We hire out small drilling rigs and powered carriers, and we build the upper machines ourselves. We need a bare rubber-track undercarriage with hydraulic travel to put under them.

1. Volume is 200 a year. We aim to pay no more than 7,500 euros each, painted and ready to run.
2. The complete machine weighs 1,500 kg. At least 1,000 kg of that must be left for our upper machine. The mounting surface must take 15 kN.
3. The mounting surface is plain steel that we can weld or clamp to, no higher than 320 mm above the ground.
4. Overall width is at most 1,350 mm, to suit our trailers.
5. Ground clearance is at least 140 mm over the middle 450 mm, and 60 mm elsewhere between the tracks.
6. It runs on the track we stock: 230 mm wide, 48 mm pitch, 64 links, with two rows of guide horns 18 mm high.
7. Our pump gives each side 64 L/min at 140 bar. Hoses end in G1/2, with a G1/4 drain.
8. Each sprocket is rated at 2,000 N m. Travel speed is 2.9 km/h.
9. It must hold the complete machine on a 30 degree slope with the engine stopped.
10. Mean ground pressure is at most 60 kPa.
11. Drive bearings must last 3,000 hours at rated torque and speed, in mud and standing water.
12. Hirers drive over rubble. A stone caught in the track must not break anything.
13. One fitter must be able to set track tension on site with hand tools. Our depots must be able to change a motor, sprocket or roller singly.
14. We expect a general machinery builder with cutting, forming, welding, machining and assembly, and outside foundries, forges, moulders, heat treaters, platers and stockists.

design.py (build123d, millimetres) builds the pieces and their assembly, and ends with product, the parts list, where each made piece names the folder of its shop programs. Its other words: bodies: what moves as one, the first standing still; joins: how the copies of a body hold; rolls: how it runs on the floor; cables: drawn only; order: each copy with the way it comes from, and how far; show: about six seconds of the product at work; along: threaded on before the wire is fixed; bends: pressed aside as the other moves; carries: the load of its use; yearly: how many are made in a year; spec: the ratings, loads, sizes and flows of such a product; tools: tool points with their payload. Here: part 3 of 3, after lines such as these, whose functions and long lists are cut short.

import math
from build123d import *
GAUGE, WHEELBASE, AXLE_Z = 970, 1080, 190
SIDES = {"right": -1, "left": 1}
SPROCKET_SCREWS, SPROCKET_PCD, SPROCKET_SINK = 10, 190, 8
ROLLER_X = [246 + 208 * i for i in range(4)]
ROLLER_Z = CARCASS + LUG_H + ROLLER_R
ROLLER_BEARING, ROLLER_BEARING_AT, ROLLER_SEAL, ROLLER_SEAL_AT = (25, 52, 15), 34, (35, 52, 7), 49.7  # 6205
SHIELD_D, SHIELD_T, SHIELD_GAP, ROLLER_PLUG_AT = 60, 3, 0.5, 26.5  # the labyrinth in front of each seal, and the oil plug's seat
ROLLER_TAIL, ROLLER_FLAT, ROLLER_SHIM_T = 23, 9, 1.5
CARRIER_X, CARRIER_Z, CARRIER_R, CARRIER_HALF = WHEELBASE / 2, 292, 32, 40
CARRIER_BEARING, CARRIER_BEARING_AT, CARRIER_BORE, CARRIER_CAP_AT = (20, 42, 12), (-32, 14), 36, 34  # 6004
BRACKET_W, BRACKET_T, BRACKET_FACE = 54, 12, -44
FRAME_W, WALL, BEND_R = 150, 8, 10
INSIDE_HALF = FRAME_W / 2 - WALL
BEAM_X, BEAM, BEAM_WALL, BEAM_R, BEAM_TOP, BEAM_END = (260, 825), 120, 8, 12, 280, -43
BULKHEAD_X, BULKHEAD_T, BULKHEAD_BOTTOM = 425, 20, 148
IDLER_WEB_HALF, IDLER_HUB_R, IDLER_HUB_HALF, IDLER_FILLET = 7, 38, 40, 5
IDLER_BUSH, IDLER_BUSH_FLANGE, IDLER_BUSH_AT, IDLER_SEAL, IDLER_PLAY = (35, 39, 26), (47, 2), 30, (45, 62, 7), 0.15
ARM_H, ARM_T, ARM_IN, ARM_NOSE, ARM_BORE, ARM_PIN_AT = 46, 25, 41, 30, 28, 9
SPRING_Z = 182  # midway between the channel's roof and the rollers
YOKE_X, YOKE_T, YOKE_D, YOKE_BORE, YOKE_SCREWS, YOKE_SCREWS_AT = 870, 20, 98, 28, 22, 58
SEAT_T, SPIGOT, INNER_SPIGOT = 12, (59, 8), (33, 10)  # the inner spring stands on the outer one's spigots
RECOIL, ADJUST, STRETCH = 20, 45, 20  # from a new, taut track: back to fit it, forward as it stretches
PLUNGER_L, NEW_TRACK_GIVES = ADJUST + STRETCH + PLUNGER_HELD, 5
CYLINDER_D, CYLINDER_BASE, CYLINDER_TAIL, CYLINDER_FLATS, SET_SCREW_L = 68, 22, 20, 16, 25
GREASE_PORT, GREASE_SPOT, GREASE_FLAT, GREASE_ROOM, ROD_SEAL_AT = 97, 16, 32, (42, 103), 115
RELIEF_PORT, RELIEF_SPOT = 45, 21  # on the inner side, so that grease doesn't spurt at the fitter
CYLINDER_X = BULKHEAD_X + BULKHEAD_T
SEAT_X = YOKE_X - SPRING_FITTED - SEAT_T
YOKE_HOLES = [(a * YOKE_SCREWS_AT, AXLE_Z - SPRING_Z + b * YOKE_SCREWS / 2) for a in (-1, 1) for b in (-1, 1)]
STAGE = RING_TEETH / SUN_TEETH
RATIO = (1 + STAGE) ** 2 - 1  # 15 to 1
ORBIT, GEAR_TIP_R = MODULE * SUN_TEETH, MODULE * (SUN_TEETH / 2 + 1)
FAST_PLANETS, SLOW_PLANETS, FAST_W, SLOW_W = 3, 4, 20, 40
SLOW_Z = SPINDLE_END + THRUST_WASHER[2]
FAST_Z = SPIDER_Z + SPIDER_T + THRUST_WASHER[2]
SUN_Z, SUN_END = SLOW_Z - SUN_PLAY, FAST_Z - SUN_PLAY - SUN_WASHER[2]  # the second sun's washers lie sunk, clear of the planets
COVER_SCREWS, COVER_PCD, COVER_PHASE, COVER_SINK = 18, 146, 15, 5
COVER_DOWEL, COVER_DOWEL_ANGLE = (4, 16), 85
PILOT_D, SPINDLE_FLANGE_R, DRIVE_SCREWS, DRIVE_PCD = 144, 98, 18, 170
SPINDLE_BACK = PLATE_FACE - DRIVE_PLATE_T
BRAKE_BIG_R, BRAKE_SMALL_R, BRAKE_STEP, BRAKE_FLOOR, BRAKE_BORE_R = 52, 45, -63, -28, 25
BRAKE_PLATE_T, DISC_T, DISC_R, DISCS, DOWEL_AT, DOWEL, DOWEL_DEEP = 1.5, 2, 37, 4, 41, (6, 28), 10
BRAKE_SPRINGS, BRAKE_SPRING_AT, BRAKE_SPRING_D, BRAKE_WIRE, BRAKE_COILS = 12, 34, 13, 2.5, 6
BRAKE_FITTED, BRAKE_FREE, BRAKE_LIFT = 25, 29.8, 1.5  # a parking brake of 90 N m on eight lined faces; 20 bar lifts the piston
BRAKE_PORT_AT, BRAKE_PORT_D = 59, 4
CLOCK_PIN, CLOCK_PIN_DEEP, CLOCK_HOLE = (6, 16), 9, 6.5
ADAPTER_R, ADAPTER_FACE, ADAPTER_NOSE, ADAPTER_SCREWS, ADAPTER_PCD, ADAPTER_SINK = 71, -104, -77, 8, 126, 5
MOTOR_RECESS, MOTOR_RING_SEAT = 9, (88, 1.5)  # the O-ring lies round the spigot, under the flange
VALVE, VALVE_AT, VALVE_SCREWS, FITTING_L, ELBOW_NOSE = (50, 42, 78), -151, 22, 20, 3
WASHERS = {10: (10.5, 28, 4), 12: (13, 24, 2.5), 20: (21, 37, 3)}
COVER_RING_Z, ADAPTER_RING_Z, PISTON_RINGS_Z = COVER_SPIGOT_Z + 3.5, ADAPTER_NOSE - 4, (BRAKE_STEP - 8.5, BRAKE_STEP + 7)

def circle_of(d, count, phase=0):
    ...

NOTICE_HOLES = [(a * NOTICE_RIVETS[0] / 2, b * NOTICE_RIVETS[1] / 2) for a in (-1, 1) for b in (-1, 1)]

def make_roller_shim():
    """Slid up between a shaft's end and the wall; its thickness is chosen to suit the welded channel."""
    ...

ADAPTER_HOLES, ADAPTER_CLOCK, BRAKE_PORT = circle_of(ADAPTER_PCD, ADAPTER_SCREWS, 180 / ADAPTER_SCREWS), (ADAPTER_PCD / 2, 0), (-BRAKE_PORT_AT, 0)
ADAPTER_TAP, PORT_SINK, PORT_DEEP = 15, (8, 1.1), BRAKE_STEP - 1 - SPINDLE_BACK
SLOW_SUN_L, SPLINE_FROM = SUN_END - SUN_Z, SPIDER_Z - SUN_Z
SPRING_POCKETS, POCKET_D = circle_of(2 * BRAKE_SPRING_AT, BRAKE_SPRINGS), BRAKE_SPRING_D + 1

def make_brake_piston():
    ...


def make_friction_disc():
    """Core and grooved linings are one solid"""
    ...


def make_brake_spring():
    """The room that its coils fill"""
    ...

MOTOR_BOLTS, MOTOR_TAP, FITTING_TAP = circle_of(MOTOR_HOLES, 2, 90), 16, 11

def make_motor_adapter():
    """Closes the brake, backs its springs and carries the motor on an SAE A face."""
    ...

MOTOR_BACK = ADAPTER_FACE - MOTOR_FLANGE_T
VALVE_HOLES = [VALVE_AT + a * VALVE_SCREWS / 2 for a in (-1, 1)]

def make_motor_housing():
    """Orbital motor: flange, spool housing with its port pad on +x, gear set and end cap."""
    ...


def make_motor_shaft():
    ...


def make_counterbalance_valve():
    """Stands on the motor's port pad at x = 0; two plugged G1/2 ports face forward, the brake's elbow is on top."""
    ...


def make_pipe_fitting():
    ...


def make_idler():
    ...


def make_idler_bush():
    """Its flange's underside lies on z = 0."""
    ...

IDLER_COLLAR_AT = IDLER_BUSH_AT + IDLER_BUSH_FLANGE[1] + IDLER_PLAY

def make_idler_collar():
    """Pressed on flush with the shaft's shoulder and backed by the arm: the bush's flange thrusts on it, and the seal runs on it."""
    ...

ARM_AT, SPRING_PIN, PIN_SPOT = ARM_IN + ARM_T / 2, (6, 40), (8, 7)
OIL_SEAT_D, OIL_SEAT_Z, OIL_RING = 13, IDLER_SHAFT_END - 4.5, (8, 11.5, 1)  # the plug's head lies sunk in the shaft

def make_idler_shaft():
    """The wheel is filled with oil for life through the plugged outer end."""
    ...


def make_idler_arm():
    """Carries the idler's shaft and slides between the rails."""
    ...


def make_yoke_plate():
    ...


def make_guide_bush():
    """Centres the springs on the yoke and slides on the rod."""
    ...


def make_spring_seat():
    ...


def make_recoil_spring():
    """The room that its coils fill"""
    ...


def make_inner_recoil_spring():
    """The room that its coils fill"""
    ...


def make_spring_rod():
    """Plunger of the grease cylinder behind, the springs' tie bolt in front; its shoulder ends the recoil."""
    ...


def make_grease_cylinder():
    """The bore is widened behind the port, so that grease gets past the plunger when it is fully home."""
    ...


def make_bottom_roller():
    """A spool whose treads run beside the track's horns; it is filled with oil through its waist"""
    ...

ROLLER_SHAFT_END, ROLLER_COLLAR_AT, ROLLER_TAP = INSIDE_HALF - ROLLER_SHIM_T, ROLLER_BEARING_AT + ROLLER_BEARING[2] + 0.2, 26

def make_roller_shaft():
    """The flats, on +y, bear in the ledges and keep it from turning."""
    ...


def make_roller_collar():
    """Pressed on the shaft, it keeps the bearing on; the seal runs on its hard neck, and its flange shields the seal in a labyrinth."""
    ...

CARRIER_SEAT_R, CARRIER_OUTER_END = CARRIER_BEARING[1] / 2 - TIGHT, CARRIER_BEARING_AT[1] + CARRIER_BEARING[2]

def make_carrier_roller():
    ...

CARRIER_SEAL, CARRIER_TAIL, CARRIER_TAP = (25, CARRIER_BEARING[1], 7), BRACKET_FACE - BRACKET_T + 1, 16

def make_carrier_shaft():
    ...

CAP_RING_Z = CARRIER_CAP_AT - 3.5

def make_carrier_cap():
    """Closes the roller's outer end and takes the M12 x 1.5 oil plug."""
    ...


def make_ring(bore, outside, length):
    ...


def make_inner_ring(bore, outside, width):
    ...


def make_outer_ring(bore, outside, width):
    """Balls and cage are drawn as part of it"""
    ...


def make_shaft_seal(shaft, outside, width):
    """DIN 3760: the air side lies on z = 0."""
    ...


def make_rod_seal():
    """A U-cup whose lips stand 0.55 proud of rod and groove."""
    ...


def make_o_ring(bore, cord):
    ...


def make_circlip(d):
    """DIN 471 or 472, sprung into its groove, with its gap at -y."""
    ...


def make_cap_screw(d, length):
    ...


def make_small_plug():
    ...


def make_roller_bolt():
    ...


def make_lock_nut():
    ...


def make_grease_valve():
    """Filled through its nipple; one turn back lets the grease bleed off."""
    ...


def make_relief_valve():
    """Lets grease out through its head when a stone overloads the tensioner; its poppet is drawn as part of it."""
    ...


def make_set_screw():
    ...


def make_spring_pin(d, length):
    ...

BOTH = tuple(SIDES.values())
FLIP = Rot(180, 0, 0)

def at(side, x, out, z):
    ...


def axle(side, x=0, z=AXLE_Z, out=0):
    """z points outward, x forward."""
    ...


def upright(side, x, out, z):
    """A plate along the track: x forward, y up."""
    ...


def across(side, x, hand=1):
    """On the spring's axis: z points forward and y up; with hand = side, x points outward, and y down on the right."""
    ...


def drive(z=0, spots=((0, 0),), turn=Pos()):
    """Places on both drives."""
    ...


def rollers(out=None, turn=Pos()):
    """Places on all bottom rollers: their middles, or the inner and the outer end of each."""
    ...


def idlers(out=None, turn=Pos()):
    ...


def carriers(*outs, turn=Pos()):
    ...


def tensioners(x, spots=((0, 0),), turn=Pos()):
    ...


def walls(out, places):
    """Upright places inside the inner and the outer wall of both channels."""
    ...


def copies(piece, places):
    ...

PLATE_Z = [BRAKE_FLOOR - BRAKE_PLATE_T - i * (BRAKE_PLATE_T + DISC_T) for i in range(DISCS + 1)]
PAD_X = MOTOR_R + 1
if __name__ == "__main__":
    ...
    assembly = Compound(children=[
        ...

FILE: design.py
        *copies(make_friction_disc(), [axle(s, out=z - DISC_T) for s in BOTH for z in PLATE_Z[:-1]]),  # Friction disc
        *copies(make_brake_piston(), drive()),  # Brake piston
        *copies(make_o_ring(99, 3), drive(PISTON_RINGS_Z[0])),  # Large piston O-ring
        *copies(make_o_ring(85, 3), drive(PISTON_RINGS_Z[1])),  # Small piston O-ring
        *copies(make_brake_spring(), drive(ADAPTER_NOSE, SPRING_POCKETS)),  # Brake spring
        *copies(make_motor_adapter(), drive()),  # Motor adapter
        *copies(make_o_ring(100, 2), drive(ADAPTER_RING_Z)),  # Adapter O-ring
        *copies(make_o_ring(5, 1.5), drive(SPINDLE_BACK + PORT_SINK[1] / 2, [BRAKE_PORT])),  # Port O-ring
        *copies(make_cap_screw(6, 25), drive(ADAPTER_FACE + ADAPTER_SINK, ADAPTER_HOLES, FLIP)),  # Adapter screw
        *copies(make_pipe_fitting(), drive(ADAPTER_FACE, [BRAKE_PORT], FLIP)),  # Pipe fitting
        *copies(make_o_ring(83, 2), drive(ADAPTER_FACE + MOTOR_RING_SEAT[1] / 2)),  # Motor O-ring
        *copies(make_motor_housing(), drive()),  # Motor housing
        *copies(make_motor_shaft(), drive()),  # Motor shaft
        *copies(make_cap_screw(10, 25), drive(MOTOR_BACK, MOTOR_BOLTS, FLIP)),  # Motor screw
        *copies(make_counterbalance_valve(), [at(s, PAD_X, VALVE_AT, AXLE_Z) for s in BOTH]),  # Counterbalance valve
        *copies(make_cap_screw(8, 60), [at(s, PAD_X + VALVE[0], out, AXLE_Z) * Rot(0, 90, 0) for s in BOTH for out in VALVE_HOLES]),  # Valve screw
        # idlers and tensioners
        *copies(make_idler(), [axle(s, WHEELBASE) * Rot(0, 0, -90 * s) for s in BOTH]),  # Idler
        *copies(make_idler_shaft(), idlers()),  # Idler shaft
        *copies(make_idler_bush(), idlers(IDLER_BUSH_AT)),  # Idler bush
        *copies(make_idler_collar(), idlers(IDLER_COLLAR_AT)),  # Idler collar
        *copies(make_shaft_seal(*IDLER_SEAL), idlers(IDLER_HUB_HALF - 0.3, FLIP)),  # Idler seal
        *copies(make_ring(*OIL_RING), [axle(s, WHEELBASE, out=OIL_SEAT_Z) for s in BOTH]),  # Idler plug ring
        *copies(make_small_plug(), [axle(s, WHEELBASE, out=OIL_SEAT_Z + OIL_RING[2]) for s in BOTH]),  # Idler plug
        *copies(make_idler_arm(), idlers(ARM_AT)),  # Idler arm
        *copies(make_spring_pin(*SPRING_PIN), idlers(ARM_AT, Pos(ARM_PIN_AT, 0) * Rot(90, 0, 0))),  # Spring pin
        *copies(make_yoke_plate(), tensioners(YOKE_X)),  # Yoke plate
        *copies(make_cap_screw(8, 35), tensioners(YOKE_X, YOKE_HOLES, FLIP)),  # Yoke screw
        *copies(make_guide_bush(), tensioners(YOKE_X)),  # Guide bush
        *copies(make_recoil_spring(), tensioners(SEAT_X + SEAT_T)),  # Recoil spring
        *copies(make_inner_recoil_spring(), tensioners(SEAT_X + SEAT_T + SPIGOT[1])),  # Inner recoil spring
        *copies(make_spring_seat(), tensioners(SEAT_X)),  # Spring seat
        *copies(make_spring_rod(), tensioners(SEAT_X)),  # Spring rod
        *copies(make_ring(*WASHERS[20]), tensioners(YOKE_X + YOKE_T)),  # Rod washer
        *copies(make_lock_nut(), tensioners(YOKE_X + YOKE_T + WASHERS[20][2])),  # Rod nut
        *copies(make_grease_cylinder(), [across(s, CYLINDER_X, s) for s in BOTH]),  # Grease cylinder
        *copies(make_rod_seal(), tensioners(CYLINDER_X + ROD_SEAL_AT + 8, turn=FLIP)),  # Plunger seal
        *copies(make_grease_valve(), [across(s, CYLINDER_X + GREASE_PORT, s) * Pos(GREASE_FLAT, 0) * Rot(0, 90, 0) for s in BOTH]),  # Grease valve
        *copies(make_relief_valve(), [across(s, CYLINDER_X + RELIEF_PORT, s) * Pos(-GREASE_FLAT, 0) * Rot(0, -90, 0) for s in BOTH]),  # Relief valve
        *copies(make_set_screw(), tensioners(BULKHEAD_X + BULKHEAD_T / 2, [(0, -CYLINDER_FLATS / 2 - SET_SCREW_L)], Rot(90, 0, 0))),  # Cylinder screw
        # rollers
        *copies(make_bottom_roller(), rollers()),  # Bottom roller
        *copies(make_ring(*OIL_RING), rollers(turn=Pos(ROLLER_PLUG_AT, 0) * Rot(0, 90, 0))),  # Roller plug ring
        *copies(make_small_plug(), rollers(turn=Pos(ROLLER_PLUG_AT + OIL_RING[2], 0) * Rot(0, 90, 0))),  # Roller plug
        *copies(make_roller_shaft(), [upright(s, x, 0, ROLLER_Z) for s in BOTH for x in ROLLER_X]),  # Roller shaft
        *copies(make_inner_ring(*ROLLER_BEARING), rollers(ROLLER_BEARING_AT)),  # Roller bearing inner ring
        *copies(make_outer_ring(*ROLLER_BEARING), rollers(ROLLER_BEARING_AT)),  # Roller bearing outer ring
        *copies(make_roller_collar(), rollers(ROLLER_COLLAR_AT)),  # Roller collar
        *copies(make_shaft_seal(*ROLLER_SEAL), rollers(ROLLER_SEAL_AT + ROLLER_SEAL[2], FLIP)),  # Roller seal
        *copies(make_roller_shim(), walls(INSIDE_HALF - ROLLER_SHIM_T / 2, [(x, ROLLER_Z) for x in ROLLER_X])),  # Roller shim
        *copies(make_ring(*WASHERS[12]), rollers(FRAME_W / 2)),  # Roller washer
        *copies(make_roller_bolt(), rollers(FRAME_W / 2 + WASHERS[12][2])),  # Roller bolt
        *copies(make_carrier_roller(), carriers()),  # Carrier roller
        *copies(make_carrier_shaft(), carriers()),  # Carrier shaft
        *copies(make_inner_ring(*CARRIER_BEARING), carriers(*CARRIER_BEARING_AT)),  # Carrier bearing inner ring
        *copies(make_outer_ring(*CARRIER_BEARING), carriers(*CARRIER_BEARING_AT)),  # Carrier bearing outer ring
        *copies(make_shaft_seal(*CARRIER_SEAL), carriers(0.5 - CARRIER_HALF)),  # Carrier seal
        *copies(make_circlip(20), carriers(CARRIER_OUTER_END + 0.2)),  # Carrier circlip
        *copies(make_carrier_cap(), carriers()),  # Carrier cap
        *copies(make_o_ring(38, 2), carriers(CAP_RING_Z)),  # Cap O-ring
        *copies(make_circlip(42), carriers(CARRIER_CAP_AT)),  # Cap circlip
        *copies(make_ring(*WASHERS[10]), carriers(BRACKET_FACE - BRACKET_T, turn=FLIP)),  # Carrier washer
        *copies(make_cap_screw(10, 16), carriers(BRACKET_FACE - BRACKET_T - WASHERS[10][2], turn=FLIP)),  # Carrier screw, thread lock
    ])

# ================================================================ product
PAINT, BEAM_PAINT, BLACK = "#3f4348 paint", "#6a7f92 paint", "blackened steel"
S235, S355, C45, ALLOY, CASE_STEEL = "mild steel S235", "structural steel S355", "steel C45", "alloy steel 42CrMo4", "case-hardening steel 16MnCr5"
PITCHES = {5: 0.8, 6: 1, 8: 1.25, 10: 1.5, 12: 1.75, 20: 2.5}
SPROCKET_RPM = 53  # 2.9 km/h

MADE = {
    **{name: (S235, PAINT) for name in ("Right channel", "Left channel", "Guide rail", "Top rail", "Nose rib", "Carrier bracket", "Beam cap", "Access cover", "Yoke plate", "Idler arm")},
    **{name: (CASE_STEEL, "steel") for name in ("First planet", "Second planet", "Second sun", "Sun shaft", "First planet pin", "Second planet pin", "Brake coupling", "Idler collar")},
    **{name: (ALLOY, PAINT) for name in ("Sprocket", "Spindle", "Ring gear hub", "Idler")},
    **{name: (C45, PAINT) for name in ("Gear cover", "Motor adapter", "Bottom roller", "Carrier roller", "Carrier cap", "Grease cylinder", "Spring seat")},
    **{name: (C45, "steel") for name in ("Bearing spacer", "Preload ring", "Brake piston", "Idler shaft", "Roller shaft", "Carrier shaft")},
    **{name: (S355, PAINT) for name in ("End plate", "Drive plate", "Motor guard", "Gusset", "Nose gusset", "Bulkhead", "Roller ledge")}, "Crossbeam": (S355, BEAM_PAINT),
    "Notice plate": ("aluminium 5052-H32", "#17a268 paint"), "Guide bush": (C45, BLACK), "Roller collar": (CASE_STEEL, BLACK), "Roller shim": ("stainless steel 304", "steel"),
    "Planet carrier": (ALLOY, "steel"), "Planet cage": (ALLOY, "steel"), "Spring rod": (ALLOY, "chrome"),
    "Recoil spring": ("spring steel", PAINT), "Inner recoil spring": ("spring steel", PAINT), "Brake spring": ("spring steel", "steel"), "Brake plate": ("spring steel", "steel")}


def bought(name, material, finish, grams, *threads):
    return {"bought": name, "material": material, "finish": finish, "grams": grams, **({"threads": list(threads)} if threads else {})}


def thread(male, d, start, end, pitch=None):
    return {"male": male, "d": d, "pitch": pitch or PITCHES[d], "from": start, "to": end}


MOTOR = "orbital hydraulic motor 80 cm3, SAE A flange, splined shaft SAE 1 in 6B, 150 N m at 140 bar, 800 rpm"
MAIN = "angular contact ball bearing 71822 AC, 25 degrees, 110 x 140 x 16, 38 kN"
FACE = "floating metal face seal 154 x 168 x 27, type DO"
BOUGHT = {
    "Track": bought("rubber track 230 x 48 x 64 links, with forged steel cores and steel cords", "rubber", "#55565c rubber", 48000),
    "Motor housing": bought(MOTOR, "cast iron", "#5a5e64 paint", 4200, *[thread(False, 8, [PAD_X, 0, z], [PAD_X - 14, 0, z]) for z in VALVE_HOLES]),
    "Motor shaft": bought(MOTOR, "steel", "steel", 550),
    "Counterbalance valve": bought("motor-mounted dual counterbalance valve with brake shuttle, G1/2, 70 L/min, 210 bar", "steel", "#5a5e64 paint", 1300),
    "Pipe fitting": bought("straight compression fitting M10x1 for 6 mm steel pipe", "steel", "zinc steel", 26, thread(True, 10, [0, 0, 0], [0, 0, -8], 1)),
    "Main bearing inner ring": bought(MAIN, "bearing steel", "steel", 190), "Main bearing outer ring": bought(MAIN, "bearing steel", "steel", 310),
    "Face seal ring": bought(FACE, "chilled cast iron", "steel", 190), "Face seal toric": bought(FACE, "rubber NBR", "black rubber", 21),
    "Needle cage": bought("needle roller and cage assembly K20x26x20, 21 kN", "bearing steel 100Cr6", "bright steel", 22),
    "Thrust washer": bought("thrust washer AS2035, 20 x 35 x 1", "hardened steel", "steel", 5), "Sun washer": bought("thrust washer AS2542, 25 x 42 x 1", "hardened steel", "steel", 7),
    "Friction disc": bought("wet friction disc 74 x 2, splined steel core with grooved sintered bronze linings", "steel with sintered bronze lining", "bronze", 44),
    "Sun bush": bought("wrapped composite bush 25 x 28 x 25", "mild steel strip with sintered bronze and PTFE lining", "tin-plated steel", 23.4),
    "Idler bush": bought("flanged composite bush 35 x 39 x 26, flange 47", "mild steel strip with sintered bronze and PTFE lining", "tin-plated steel", 53.4),
    "Hub snap ring": {**bought("snap ring SB 140 for bores", "spring steel", BLACK, 33), "flexible": True},
    **{name: {**bought("shaft circlip DIN 471 20 x 1.2, groove 19 x 1.3", "spring steel", BLACK, 1.3), "flexible": True} for name in ("Planet circlip", "Carrier circlip")},
    "Sun shaft circlip": {**bought("shaft circlip DIN 471 25 x 1.2, groove 23.9 x 1.3", "spring steel", BLACK, 1.8), "flexible": True},
    "Cap circlip": {**bought("bore circlip DIN 472 42 x 1.75, groove 44.5 x 1.85", "spring steel", BLACK, 5.4), "flexible": True},
    "Input bearing circlip": {**bought("bore circlip DIN 472 47 x 1.75, groove 49.5 x 1.85", "spring steel", BLACK, 6.5), "flexible": True},
    **{f"{name} dowel": bought(f"hardened dowel pin {d} m6 x {length}, steel, ISO 8734", "hardened steel, 60 HRC", "ground steel", grams)
       for name, (d, length), grams in (("Brake", DOWEL, 6.2), ("Clocking", CLOCK_PIN, 3.5), ("Cover", COVER_DOWEL, 1.6))},
    "Cage pin": bought("slotted spring pin ISO 8752 8 x 20, heavy duty", "spring steel", BLACK, 4.7),
    "Spring pin": bought("slotted spring pin ISO 8752 6 x 40, heavy duty", "spring steel", BLACK, 5.3),
    "Oil plug": bought("screw plug DIN908 M12x1.5, steel, hexagon socket 6", S235, PAINT, 13.4, thread(True, 12, [0, 0, -2.25], [0, 0, -12], 1.5)),
    "Plug ring": bought("flat sealing ring DIN 7603 12 x 15.5 x 1.5, copper", "copper", "copper", 1),
    **{f"{name} plug": bought("screw plug DIN908 M8x1, steel, hexagon socket 4", S235, "zinc steel", 4.7, thread(True, 8, [0, 0, -1.5], [0, 0, -8], 1)) for name in ("Idler", "Roller")},
    **{f"{name} plug ring": bought("flat sealing ring DIN 7603 8 x 11.5 x 1, copper", "copper", "copper", 0.5) for name in ("Idler", "Roller")},
    "Grease valve": bought("track adjuster grease valve M10x1, with nipple, check ball, sealing edge and bleed slot, 400 bar", "zinc steel", "zinc steel", 19, thread(True, 10, [0, 0, -8], [0, 0, 0], 1)),
    "Relief valve": bought("screw-in grease relief valve M12x1.5, with sealing edge, set at 350 bar within 10%", "steel", "zinc steel", 40, thread(True, 12, [0, 0, -9], [0, 0, 0], 1.5)),
    "Plunger seal": bought("hydraulic rod seal 40 x 50 x 7, polyurethane u-cup, 400 bar", "TPU", "blue", 4.7),
    "Idler seal": bought("rotary shaft seal 45 x 62 x 7, type AS, nbr", "rubber", "black rubber", 22),
    "Roller seal": bought("rotary shaft seal 35 x 52 x 7, type AS, nbr", "rubber", "black rubber", 18),
    "Carrier seal": bought("rotary shaft seal 25 x 42 x 7, type AS, nbr", "rubber", "black rubber", 14),
    "Rivet": bought("round head grooved drive rivet ISO 8746 3 x 8", "steel", "zinc steel", 0.6),
    "Carrier washer": bought("hardened washer DIN 6340 M10, 28 x 4", "hardened steel", PAINT, 16.6),
    **{f"{where} bearing {ring} ring": {"bought": f"BEARING {size}"} for where, size in (("Input", 6005), ("Roller", 6205), ("Carrier", 6004)) for ring in ("inner", "outer")},

    # The piston's rings and the port's ring are 90 Shore, for 140 bar; the others are 70 Shore.
    **{f"{name} O-ring": {"bought": f"ORING {size}", "material": "rubber NBR"} for name, size in (
        ("Cover", "130x2"), ("Large piston", "99x3"), ("Small piston", "85x3"), ("Adapter", "100x2"), ("Port", "5x1.5"), ("Motor", "83x2"), ("Cap", "38x2"))},
    # Cap screws are 12.9 and roller bolts 10.9. The machine shakes, so every screw is set with medium thread lock.
    **{name: {"bought": size, "finish": finish} for name, size, finish in (
        ("Access screw", "ISO10642 M8x20", BLACK), ("Drive screw", "ISO4762 M8x25", BLACK), ("Cage screw, thread lock", "ISO4762 M10x60", BLACK), ("Sprocket screw", "ISO4762 M10x35", BLACK),
        ("Cover screw, thread lock", "ISO4762 M5x10", BLACK), ("Adapter screw", "ISO4762 M6x25", BLACK), ("Motor screw", "ISO4762 M10x25", BLACK), ("Valve screw", "ISO4762 M8x60", BLACK),
        ("Yoke screw", "ISO4762 M8x35", BLACK), ("Rod washer", "ISO7089 M20", "zinc steel"), ("Rod nut", "ISO7040 M20", "zinc steel"),
        ("Cylinder screw", "ISO4026 M8x25", BLACK), ("Roller washer", "ISO7089 M12", PAINT), ("Roller bolt", "ISO4017 M12x30", PAINT), ("Carrier screw, thread lock", "ISO4762 M10x16", BLACK))}}


def put(names, way=None, travel=None, **words):
    return {"put": [names] if isinstance(names, str) else names, **({"from": way, "travel": travel} if way else {}), **words}


def group(name, *steps):
    return {"group": name, "steps": list(steps)}


def describe(k, name, side):
    """Bodies, joins, joints and assembly of one side; k counts the sides from 0."""
    one = lambda piece: f"{piece}-{k + 1}"
    some = lambda piece, count, after=0: [f"{piece}-{after + k * count + i + 1}" for i in range(count)]
    point = lambda x, z, out=0: [x, side * (GAUGE / 2 + out), z]
    out, inward, up, down, front, rear = [0, side, 0], [0, -side, 0], [0, 0, 1], [0, 0, -1], [1, 0, 0], [-1, 0, 0]
    hinge = lambda body, on, x, z, where=0: {"name": body, "type": "hinge", "on": on, "moves": body, "at": point(x, z, where), "axis": [0, 1, 0]}
    channel, track, hub, spindle, shaft, sun = f"{name.title()} channel-1", one("Track"), one("Ring gear hub"), one("Spindle"), one("Sun shaft"), one("Second sun")
    wheel, spider, motor, brake = f"{name} sprocket", f"{name} planet carrier", f"{name} motor", f"{name} brake"
    adjuster, recoil, idler, carrier = f"{name} adjuster", f"{name} recoil", f"{name} idler", f"{name} carrier roller"
    inner, outer = some("Main bearing inner ring", 2), some("Main bearing outer ring", 2)
    plugs, rings, washers = some("Oil plug", 3), some("Plug ring", 3), some("Sun washer", 2)
    cap_plug, cap_ring = some("Oil plug", 1, 6), some("Plug ring", 1, 6)
    discs, plates, springs = some("Friction disc", DISCS), some("Brake plate", DISCS + 1), some("Brake spring", BRAKE_SPRINGS)
    arms, bushes, seals, pins = some("Idler arm", 2), some("Idler bush", 2), some("Idler seal", 2), some("Spring pin", 2)
    top_inner, top_outer = some("Carrier bearing inner ring", 2), some("Carrier bearing outer ring", 2)
    rails, ledges, ribs, gussets, caps = some("Guide rail", 2) + some("Top rail", 2), some("Roller ledge", 2), some("Nose rib", 2), some("Gusset", 4), some("Beam cap", 2)
    faces, torics, collars, clocks = some("Face seal ring", 2), some("Face seal toric", 2), some("Idler collar", 2), some("Clocking dowel", 2)
    posts, cage_pins, cover_pins = some("Second planet pin", SLOW_PLANETS), some("Cage pin", SLOW_PLANETS), some("Cover dowel", 2)
    beams = ["Crossbeam-1", "Crossbeam-2"]

    bodies = {
        wheel: [hub, one("Sprocket"), *some("Sprocket screw", SPROCKET_SCREWS), one("Gear cover"), one("Cover O-ring"), *some("Cover screw, thread lock", COVER_SCREWS), *plugs, *rings,
                *outer, one("Bearing spacer"), one("Hub snap ring"), faces[1], torics[1], *cover_pins],
        spider: [sun, one("Sun bush"), washers[1], one("Planet carrier"), *some("First planet pin", FAST_PLANETS), *some("Thrust washer", 2 * FAST_PLANETS, 4 * SLOW_PLANETS), *some("Planet circlip", FAST_PLANETS)],
        motor: [shaft, one("Motor shaft"), one("Brake coupling"), one("Sun shaft circlip"), one("Input bearing inner ring"), *discs],
        brake: [one("Brake piston"), one("Large piston O-ring"), one("Small piston O-ring")],
        adjuster: [one("Spring rod"), one("Spring seat"), one("Recoil spring"), one("Inner recoil spring"), one("Rod washer"), one("Rod nut")],
        recoil: [one("Yoke plate"), one("Guide bush"), *some("Yoke screw", 4), *arms, *pins, *collars, one("Idler shaft"), one("Idler plug ring"), one("Idler plug")],
        idler: [one("Idler"), *bushes, *seals],
        carrier: [one("Carrier roller"), *top_outer, one("Carrier seal"), one("Carrier cap"), one("Cap O-ring"), one("Cap circlip"), *cap_plug, *cap_ring]}
    joints = [hinge(wheel, "frame", 0, AXLE_Z), hinge(motor, "frame", 0, AXLE_Z), hinge(spider, "frame", 0, AXLE_Z, SUN_Z + SLOW_SUN_L / 2),
              # Oil lifts the piston whenever the motor is fed; the springs put it back.
              {"name": brake, "type": "slide", "on": "frame", "moves": brake, "at": point(0, AXLE_Z, BRAKE_STEP), "axis": inward, "range": [0, BRAKE_LIFT], "holds_by": "load"},
              # Trapped grease holds the adjuster. The new track ends its travel; with a stretched one it goes on to STRETCH
              {"name": adjuster, "type": "slide", "on": "frame", "moves": adjuster, "at": point(SEAT_X, SPRING_Z), "axis": front, "range": [-ADJUST, NEW_TRACK_GIVES], "holds_by": "load"},
              {"name": recoil, "type": "slide", "on": adjuster, "moves": recoil, "at": point(YOKE_X, SPRING_Z), "axis": front, "range": [-RECOIL, 0]},
              hinge(idler, recoil, WHEELBASE, AXLE_Z), hinge(carrier, "frame", CARRIER_X, CARRIER_Z)]
    stops = [{"joint": brake, "at": 0, "between": [one("Brake piston"), plates[-1]]}, {"joint": brake, "at": BRAKE_LIFT, "between": [one("Brake piston"), one("Motor adapter")]},
             {"joint": adjuster, "at": -ADJUST, "between": [one("Spring seat"), one("Grease cylinder")]},
             {"joint": recoil, "at": 0, "between": [one("Yoke plate"), one("Rod washer")]}, {"joint": recoil, "at": -RECOIL, "between": [one("Guide bush"), one("Spring rod")]}]
    coils = [*[{"copy": one(piece), "from": [adjuster, point(SEAT_X + SEAT_T + step, SPRING_Z)], "to": [recoil, point(YOKE_X - step, SPRING_Z)]}
               for piece, step in (("Recoil spring", 0), ("Inner recoil spring", SPIGOT[1]))],
             *[{"copy": copy, "from": ["frame", point(x, AXLE_Z - side * y, ADAPTER_NOSE)], "to": [brake, point(x, AXLE_Z - side * y, ADAPTER_NOSE + BRAKE_FITTED)]} for copy, (x, y) in zip(springs, SPRING_POCKETS)]]
    couples = [{"follows": follower, "drive": wheel, "between": [copy, one("Sprocket")], "belt": track} for follower, copy in ((idler, one("Idler")), (carrier, one("Carrier roller")))]
    welds = [*[(copy, channel) for copy in (one("Bulkhead"), *rails, *ledges, *ribs, one("End plate"), one("Carrier bracket"), *beams, *caps, *gussets, one("Nose gusset"))],
             (one("Drive plate"), one("End plate")), (one("Motor guard"), one("Drive plate")), (one("Motor guard"), one("End plate")),
             *zip(caps, beams), *zip(gussets, beams * 2), (one("Nose gusset"), beams[1])]  # MAG fillet welds
    # Lip seals, the idler's bushes and spring pins are sold oversize and drawn at their nominal size
    presses = [*[(copy, spindle) for copy in (*inner, torics[0], *some("Brake dowel", 2), *clocks, *posts, *cage_pins)],
               *[(copy, hub) for copy in (*outer, torics[1], *cover_pins)], (one("Sun bush"), sun), *[(collar, one("Idler shaft")) for collar in collars],
               *[(pin, one("Planet carrier")) for pin in some("First planet pin", FAST_PLANETS)], *[(copy, one("Idler")) for copy in (*bushes, *seals)], *zip(pins, arms),
               (one("Guide bush"), one("Yoke plate")), (one("Spring seat"), one("Spring rod")),
               *[(copy, one("Carrier roller")) for copy in (*top_outer, one("Carrier seal"), one("Carrier cap"))]]

    def stage(label, count, on, rows, before):
        """The planets of one stage, each on rows of needles; before: the planets of the stages listed earlier, and their rows."""
        steps, thrust, cages = [], some("Thrust washer", 2 * count, 2 * before[0]), some("Needle cage", rows * count, before[1])
        for i, (planet, (x, y)) in enumerate(zip(some(f"{label.title()} planet", count), circle_of(2 * ORBIT, count))):
            body, mine = f"{name} {label} planet {i + 1}", cages[rows * i:rows * (i + 1)]
            bodies[body] = [planet, *mine]
            joints.append(hinge(body, on, x, AXLE_Z - side * y, (SLOW_Z + SLOW_W / 2) if on == "frame" else (FAST_Z + FAST_W / 2)))
            couples.append({"follows": body, "drive": wheel, "ratio": STAGE if on == "frame" else STAGE * (1 + STAGE), "between": [planet, hub]})
            steps += [put(copy, out, 110) for copy in (*mine, planet)]
        return [put(thrust[::2], out, 110), *steps, put(thrust[1::2], out, 70)]

    slow = [*stage("second", SLOW_PLANETS, "frame", 2, (0, 0)), put(one("Planet cage"), out, 110), put(some("Cage screw, thread lock", SLOW_PLANETS), out, 120)]
    fast = [*stage("first", FAST_PLANETS, spider, 1, (2 * SLOW_PLANETS, 4 * SLOW_PLANETS)), put(some("Planet circlip", FAST_PLANETS), out, 50)]
    couples += [{"follows": spider, "drive": f"{name} second planet 1", "ratio": -1, "between": [sun, some("Second planet", SLOW_PLANETS)[0]]},
                {"follows": motor, "drive": f"{name} first planet 1", "ratio": -RATIO / (STAGE * (1 + STAGE)), "between": [shaft, some("First planet", FAST_PLANETS)[0]]}]

    rolling = []
    for i, (x, shell, pin) in enumerate(zip(ROLLER_X, some("Bottom roller", 4), some("Roller shaft", 4))):
        ins, outs, shields, lips, shims, flats, bolts = (some(f"Roller {piece}", 8)[2 * i:2 * i + 2] for piece in ("bearing inner ring", "bearing outer ring", "collar", "seal", "shim", "washer", "bolt"))
        body, filler = f"{name} roller {i + 1}", [some(f"Roller {piece}", 4)[i] for piece in ("plug ring", "plug")]
        bodies[body] = [shell, *outs, *lips, *filler]
        joints.append(hinge(body, "frame", x, ROLLER_Z))
        couples.append({"follows": body, "drive": wheel, "between": [shell, one("Sprocket")], "belt": track})
        presses += [(ring, shell) for ring in outs + lips] + [(shield, pin) for shield in shields]
        ends = list(enumerate((inward, out)))
        rolling += [group(body, put(shell), put([ins[0], outs[0]], inward, 40), put(pin, out, 140), put([ins[1], outs[1]], out, 40), *[put(row[j], way, 25) for row in (lips, shields) for j, way in ends],
                          *[put(copy, front, 30) for copy in filler]),
                    put("@" + body, down, 120), put(shims, down, 40), *[put(row[j], way, 35) for row in (flats, bolts) for j, way in ends]]

    frame = [put(channel), put(one("Bulkhead"), down, 180), put(rails, front, 230), put(ledges, down, 60), put(ribs, out, 20), put(one("Carrier bracket"), up, 20), put(one("End plate"), rear, 20),
             put(one("Drive plate"), rear, 20), put(one("Motor guard"), inward, 70)]
    bracing = [put(caps, out, 120), put(gussets[0], front, 20), put(gussets[1], rear, 20), put(gussets[2:], down, 90), put(one("Nose gusset"), front, 20)]
    running = [
        group(f"{name} drive",
              put(spindle), put(posts, out, 20), put(cage_pins, out, 65), put(some("Brake dowel", 2), inward, 70), put(clocks, inward, 30),
              put([one("Input bearing inner ring"), one("Input bearing outer ring")], inward, 90), put(one("Input bearing circlip"), inward, 80), put([faces[0], torics[0]], out, 110),
              group(f"{name} hub", put(hub), put([inner[1], outer[1]], inward, 50), put(one("Bearing spacer"), inward, 35), put([inner[0], outer[0]], inward, 30), put(one("Hub snap ring"), inward, 15),
                    put([faces[1], torics[1]], inward, 35), put(cover_pins, out, 15)),
              put(f"@{name} hub", out, 120), put(one("Preload ring"), out, 120), put(washers[0], out, 110), *slow,
              group(f"{name} sun", put(sun), put(one("Sun bush"), out, 40)), put(f"@{name} sun", out, 110),
              group(spider, put(one("Planet carrier")), put(some("First planet pin", FAST_PLANETS), out, 20), put(washers[1], out, 30), *fast), put("@" + spider, out, 45),
              put(shaft, out, 165), group(f"{name} cover", put(one("Gear cover")), put(one("Cover O-ring"), inward, 10)), put(f"@{name} cover", out, 20),
              put(some("Cover screw, thread lock", COVER_SCREWS), out, 20), put(rings, out, 10), put(plugs, out, 15),
              put(one("Sun shaft circlip"), inward, 70), put(one("Brake coupling"), inward, 75),
              *[put(copy, inward, 65) for copy in [*(c for pair in zip(plates, discs) for c in pair), plates[-1]]],
              group(brake, put(one("Brake piston")), put(one("Large piston O-ring"), inward, 10), put(one("Small piston O-ring"), out, 15)), put("@" + brake, inward, 50),
              put(springs, inward, 45), put(one("Port O-ring"), inward, 15),
              group(f"{name} adapter", put(one("Motor adapter")), put(one("Adapter O-ring"), out, 10)), put(f"@{name} adapter", inward, 25), put(some("Adapter screw", ADAPTER_SCREWS), inward, 35),
              put(one("Pipe fitting"), inward, 15)),
        put(f"@{name} drive", out, 200), put(some("Drive screw", DRIVE_SCREWS), inward, 90), put(one("Sprocket"), out, 130), put(some("Sprocket screw", SPROCKET_SCREWS), out, 40),
        group(motor, put([one("Motor housing"), one("Motor shaft")]), put(one("Motor O-ring"), out, 55), put(one("Counterbalance valve"), front, 20), put(some("Valve screw", 2), front, 65)),
        put("@" + motor, inward, 90), put(some("Motor screw", 2), inward, 130),
        group(f"{name} cylinder", put(one("Grease cylinder")), put(one("Plunger seal"), front, 20), put(one("Grease valve"), out, 10), put(one("Relief valve"), inward, 12)),
        put(f"@{name} cylinder", path=[[22, 0, 0], [0, 0, -160]]), put(one("Cylinder screw"), down, 30),
        group(f"{name} tensioner",
              group(f"{name} rod", put(one("Spring rod")), put(one("Spring seat"), front, 310)), put(f"@{name} rod"), put(one("Inner recoil spring"), front, 300), put(one("Recoil spring"), front, 300),
              # a press holds the springs at their fitted length while yoke and nut go on
              group(f"{name} yoke", put(one("Yoke plate")), put(one("Guide bush"), rear, 25)), put(f"@{name} yoke", front, 70), put(one("Rod washer"), front, 35), put(one("Rod nut"), front, 35),
              group(idler, put(one("Idler")), put(bushes[0], inward, 45), put(bushes[1], out, 45), put(one("Idler shaft"), out, 110), put(seals[0], inward, 40), put(seals[1], out, 40),
                    put(collars[0], inward, 40), put(collars[1], out, 40), put(one("Idler plug ring"), out, 8), put(one("Idler plug"), out, 15), put(arms[0], inward, 30), put(arms[1], out, 30), put(pins, up, 50)),
              put("@" + idler, front, 60), put(some("Yoke screw", 4), rear, 40)),
        put(f"@{name} tensioner", front, 640), *rolling,
        group(carrier, put(one("Carrier roller")), put([top_inner[0], top_outer[0]], inward, 25), put(one("Carrier seal"), inward, 12), put(one("Carrier shaft"), inward, 75),
              put([top_inner[1], top_outer[1]], out, 30), put(one("Carrier circlip"), out, 20),
              group(f"{name} cap", put(one("Carrier cap")), put(one("Cap O-ring"), inward, 8)), put(f"@{name} cap", out, 20), put(one("Cap circlip"), out, 12), put(cap_ring, out, 5), put(cap_plug, out, 15)),
        put("@" + carrier, out, 140), put(one("Carrier washer"), inward, 10), put(one("Carrier screw, thread lock"), inward, 25),
        put(track, in_place="wound"),  # the endless track is levered on from the side, with the adjuster run home
        put(one("Access cover"), out, 45), put(some("Access screw", 2), out, 25)]
    # The brake's line is a rigid, bent steel pipe
    pipe = {"d": 6, "finish": "zinc steel", "through": [["frame", point(-BRAKE_PORT_AT, AXLE_Z, ADAPTER_FACE - FITTING_L), inward], ["frame", point(-BRAKE_PORT_AT, AXLE_Z + BRAKE_PORT_AT / 2, VALVE_AT), up],
                                                        *[["frame", point(x, AXLE_Z + BRAKE_PORT_AT, VALVE_AT), front] for x in (-BRAKE_PORT_AT / 2, PAD_X + ELBOW_NOSE)]]}
    return {"bodies": bodies, "joins": [[*pair, "weld"] for pair in welds] + [[*pair, "press"] for pair in presses], "joints": joints, "stops": stops, "springs": coils, "couples": couples,
            "flows": [{"of": "hydraulic oil", "bar": 140, "in": point(-BRAKE_PORT_AT, AXLE_Z, ADAPTER_FACE - 4), "out": point(0, AXLE_Z - BRAKE_BIG_R, BRAKE_STEP - 2), "bore": 2}],
            "cables": [pipe], "frame": frame, "bracing": bracing, "running": running,
            "drives": [{"joint": wheel, "by": [one("Motor housing"), one("Motor shaft")], "rated": 2000, "peak": 2100, "speed": 6 * SPROCKET_RPM, "brake": True}]}


RIGHT, LEFT = (describe(k, name, side) for k, (name, side) in enumerate(SIDES.items()))
RIVETS = [f"Rivet-{i + 1}" for i in range(len(NOTICE_HOLES))]

product = {
    "name": "Rubber track crawler undercarriage, 1.5 t, hydraulic drive",
    "yearly": 200,
    "pieces": {**{name: {"folder": name.lower().replace(" ", "_"), "material": material, "finish": finish} for name, (material, finish) in MADE.items()}, **BOUGHT},
    "bodies": {"frame": ["Right channel-1"], **RIGHT["bodies"], **LEFT["bodies"]},
    "joins": RIGHT["joins"] + LEFT["joins"] + [[rivet, "Right channel-1", "press"] for rivet in RIVETS],
    **{word: RIGHT[word] + LEFT[word] for word in ("joints", "stops", "springs", "couples", "drives")},
    # Supply: the host machine's pump, 140 bar and 64 L/min a side, through spring-centred valves that its stop button unloads.
    # Its hoses end at each counterbalance valve's plugged ports and the motor's drain plug. The valve feeds the motor through
    # the port pad, and its shuttle releases the spring brake through this steel pipe. There is nothing electric on board.
    "cables": RIGHT["cables"] + LEFT["cables"],
    "rolls": {"along": [1, 0, 0], "wheels": [["right sprocket", "Sprocket-1"], ["left sprocket", "Sprocket-2"]]},
    "bends": [["Track-1", "Idler-1"], ["Track-2", "Idler-2"]],  # an idler that goes forward takes up its track's sag
    "order": [*RIGHT["frame"], put(["Crossbeam-1", "Crossbeam-2"], [0, 0, 1], 100), group("left frame", *LEFT["frame"]), put("@left frame", [0, 1, 0], 60),
              *RIGHT["bracing"], *LEFT["bracing"], *RIGHT["running"], *LEFT["running"], put("Notice plate-1", [0, -1, 0], 45), put(RIVETS, [0, -1, 0], 15)],
    "show": [{"move": {f"{name} brake": BRAKE_LIFT for name in SIDES}, "seconds": 0.2}, {"move": {"roll": 1500}, "seconds": 2.6}, {"move": {"roll": 0}, "seconds": 2.6},
             {"move": {f"{name} brake": 0 for name in SIDES}, "seconds": 0.2}, *[{"move": {f"{name} recoil": back for name in SIDES}, "seconds": 0.4} for back in (-RECOIL, 0)]],
    "carries": [{"on": ["Crossbeam-1", "Crossbeam-2"], "newtons": 15000}],
    "tools": [{"on": "Crossbeam-1", "at": [BEAM_X[0], 0, BEAM_TOP], "payload_kg": 575}, {"on": "Crossbeam-2", "at": [BEAM_X[1], 0, BEAM_TOP], "payload_kg": 575}],
    "spec": {"size": [1444, 1200, 389], "grams": 394000, "use": "vehicle, outdoor",
             "loads": [{"in": f"{piece}-{k}", "bar": bar} for k in (1, 2) for piece, bar in (("Gear cover", 1), ("Grease cylinder", 385), ("Brake piston", 140))]
             + [{"on": f"Idler-{k}", "newtons": 27600, "way": [-1, 0, 0]} for k in (1, 2)],  # both runs of the track, with the drive stalled in reverse
             "flows": RIGHT["flows"] + LEFT["flows"]},
}
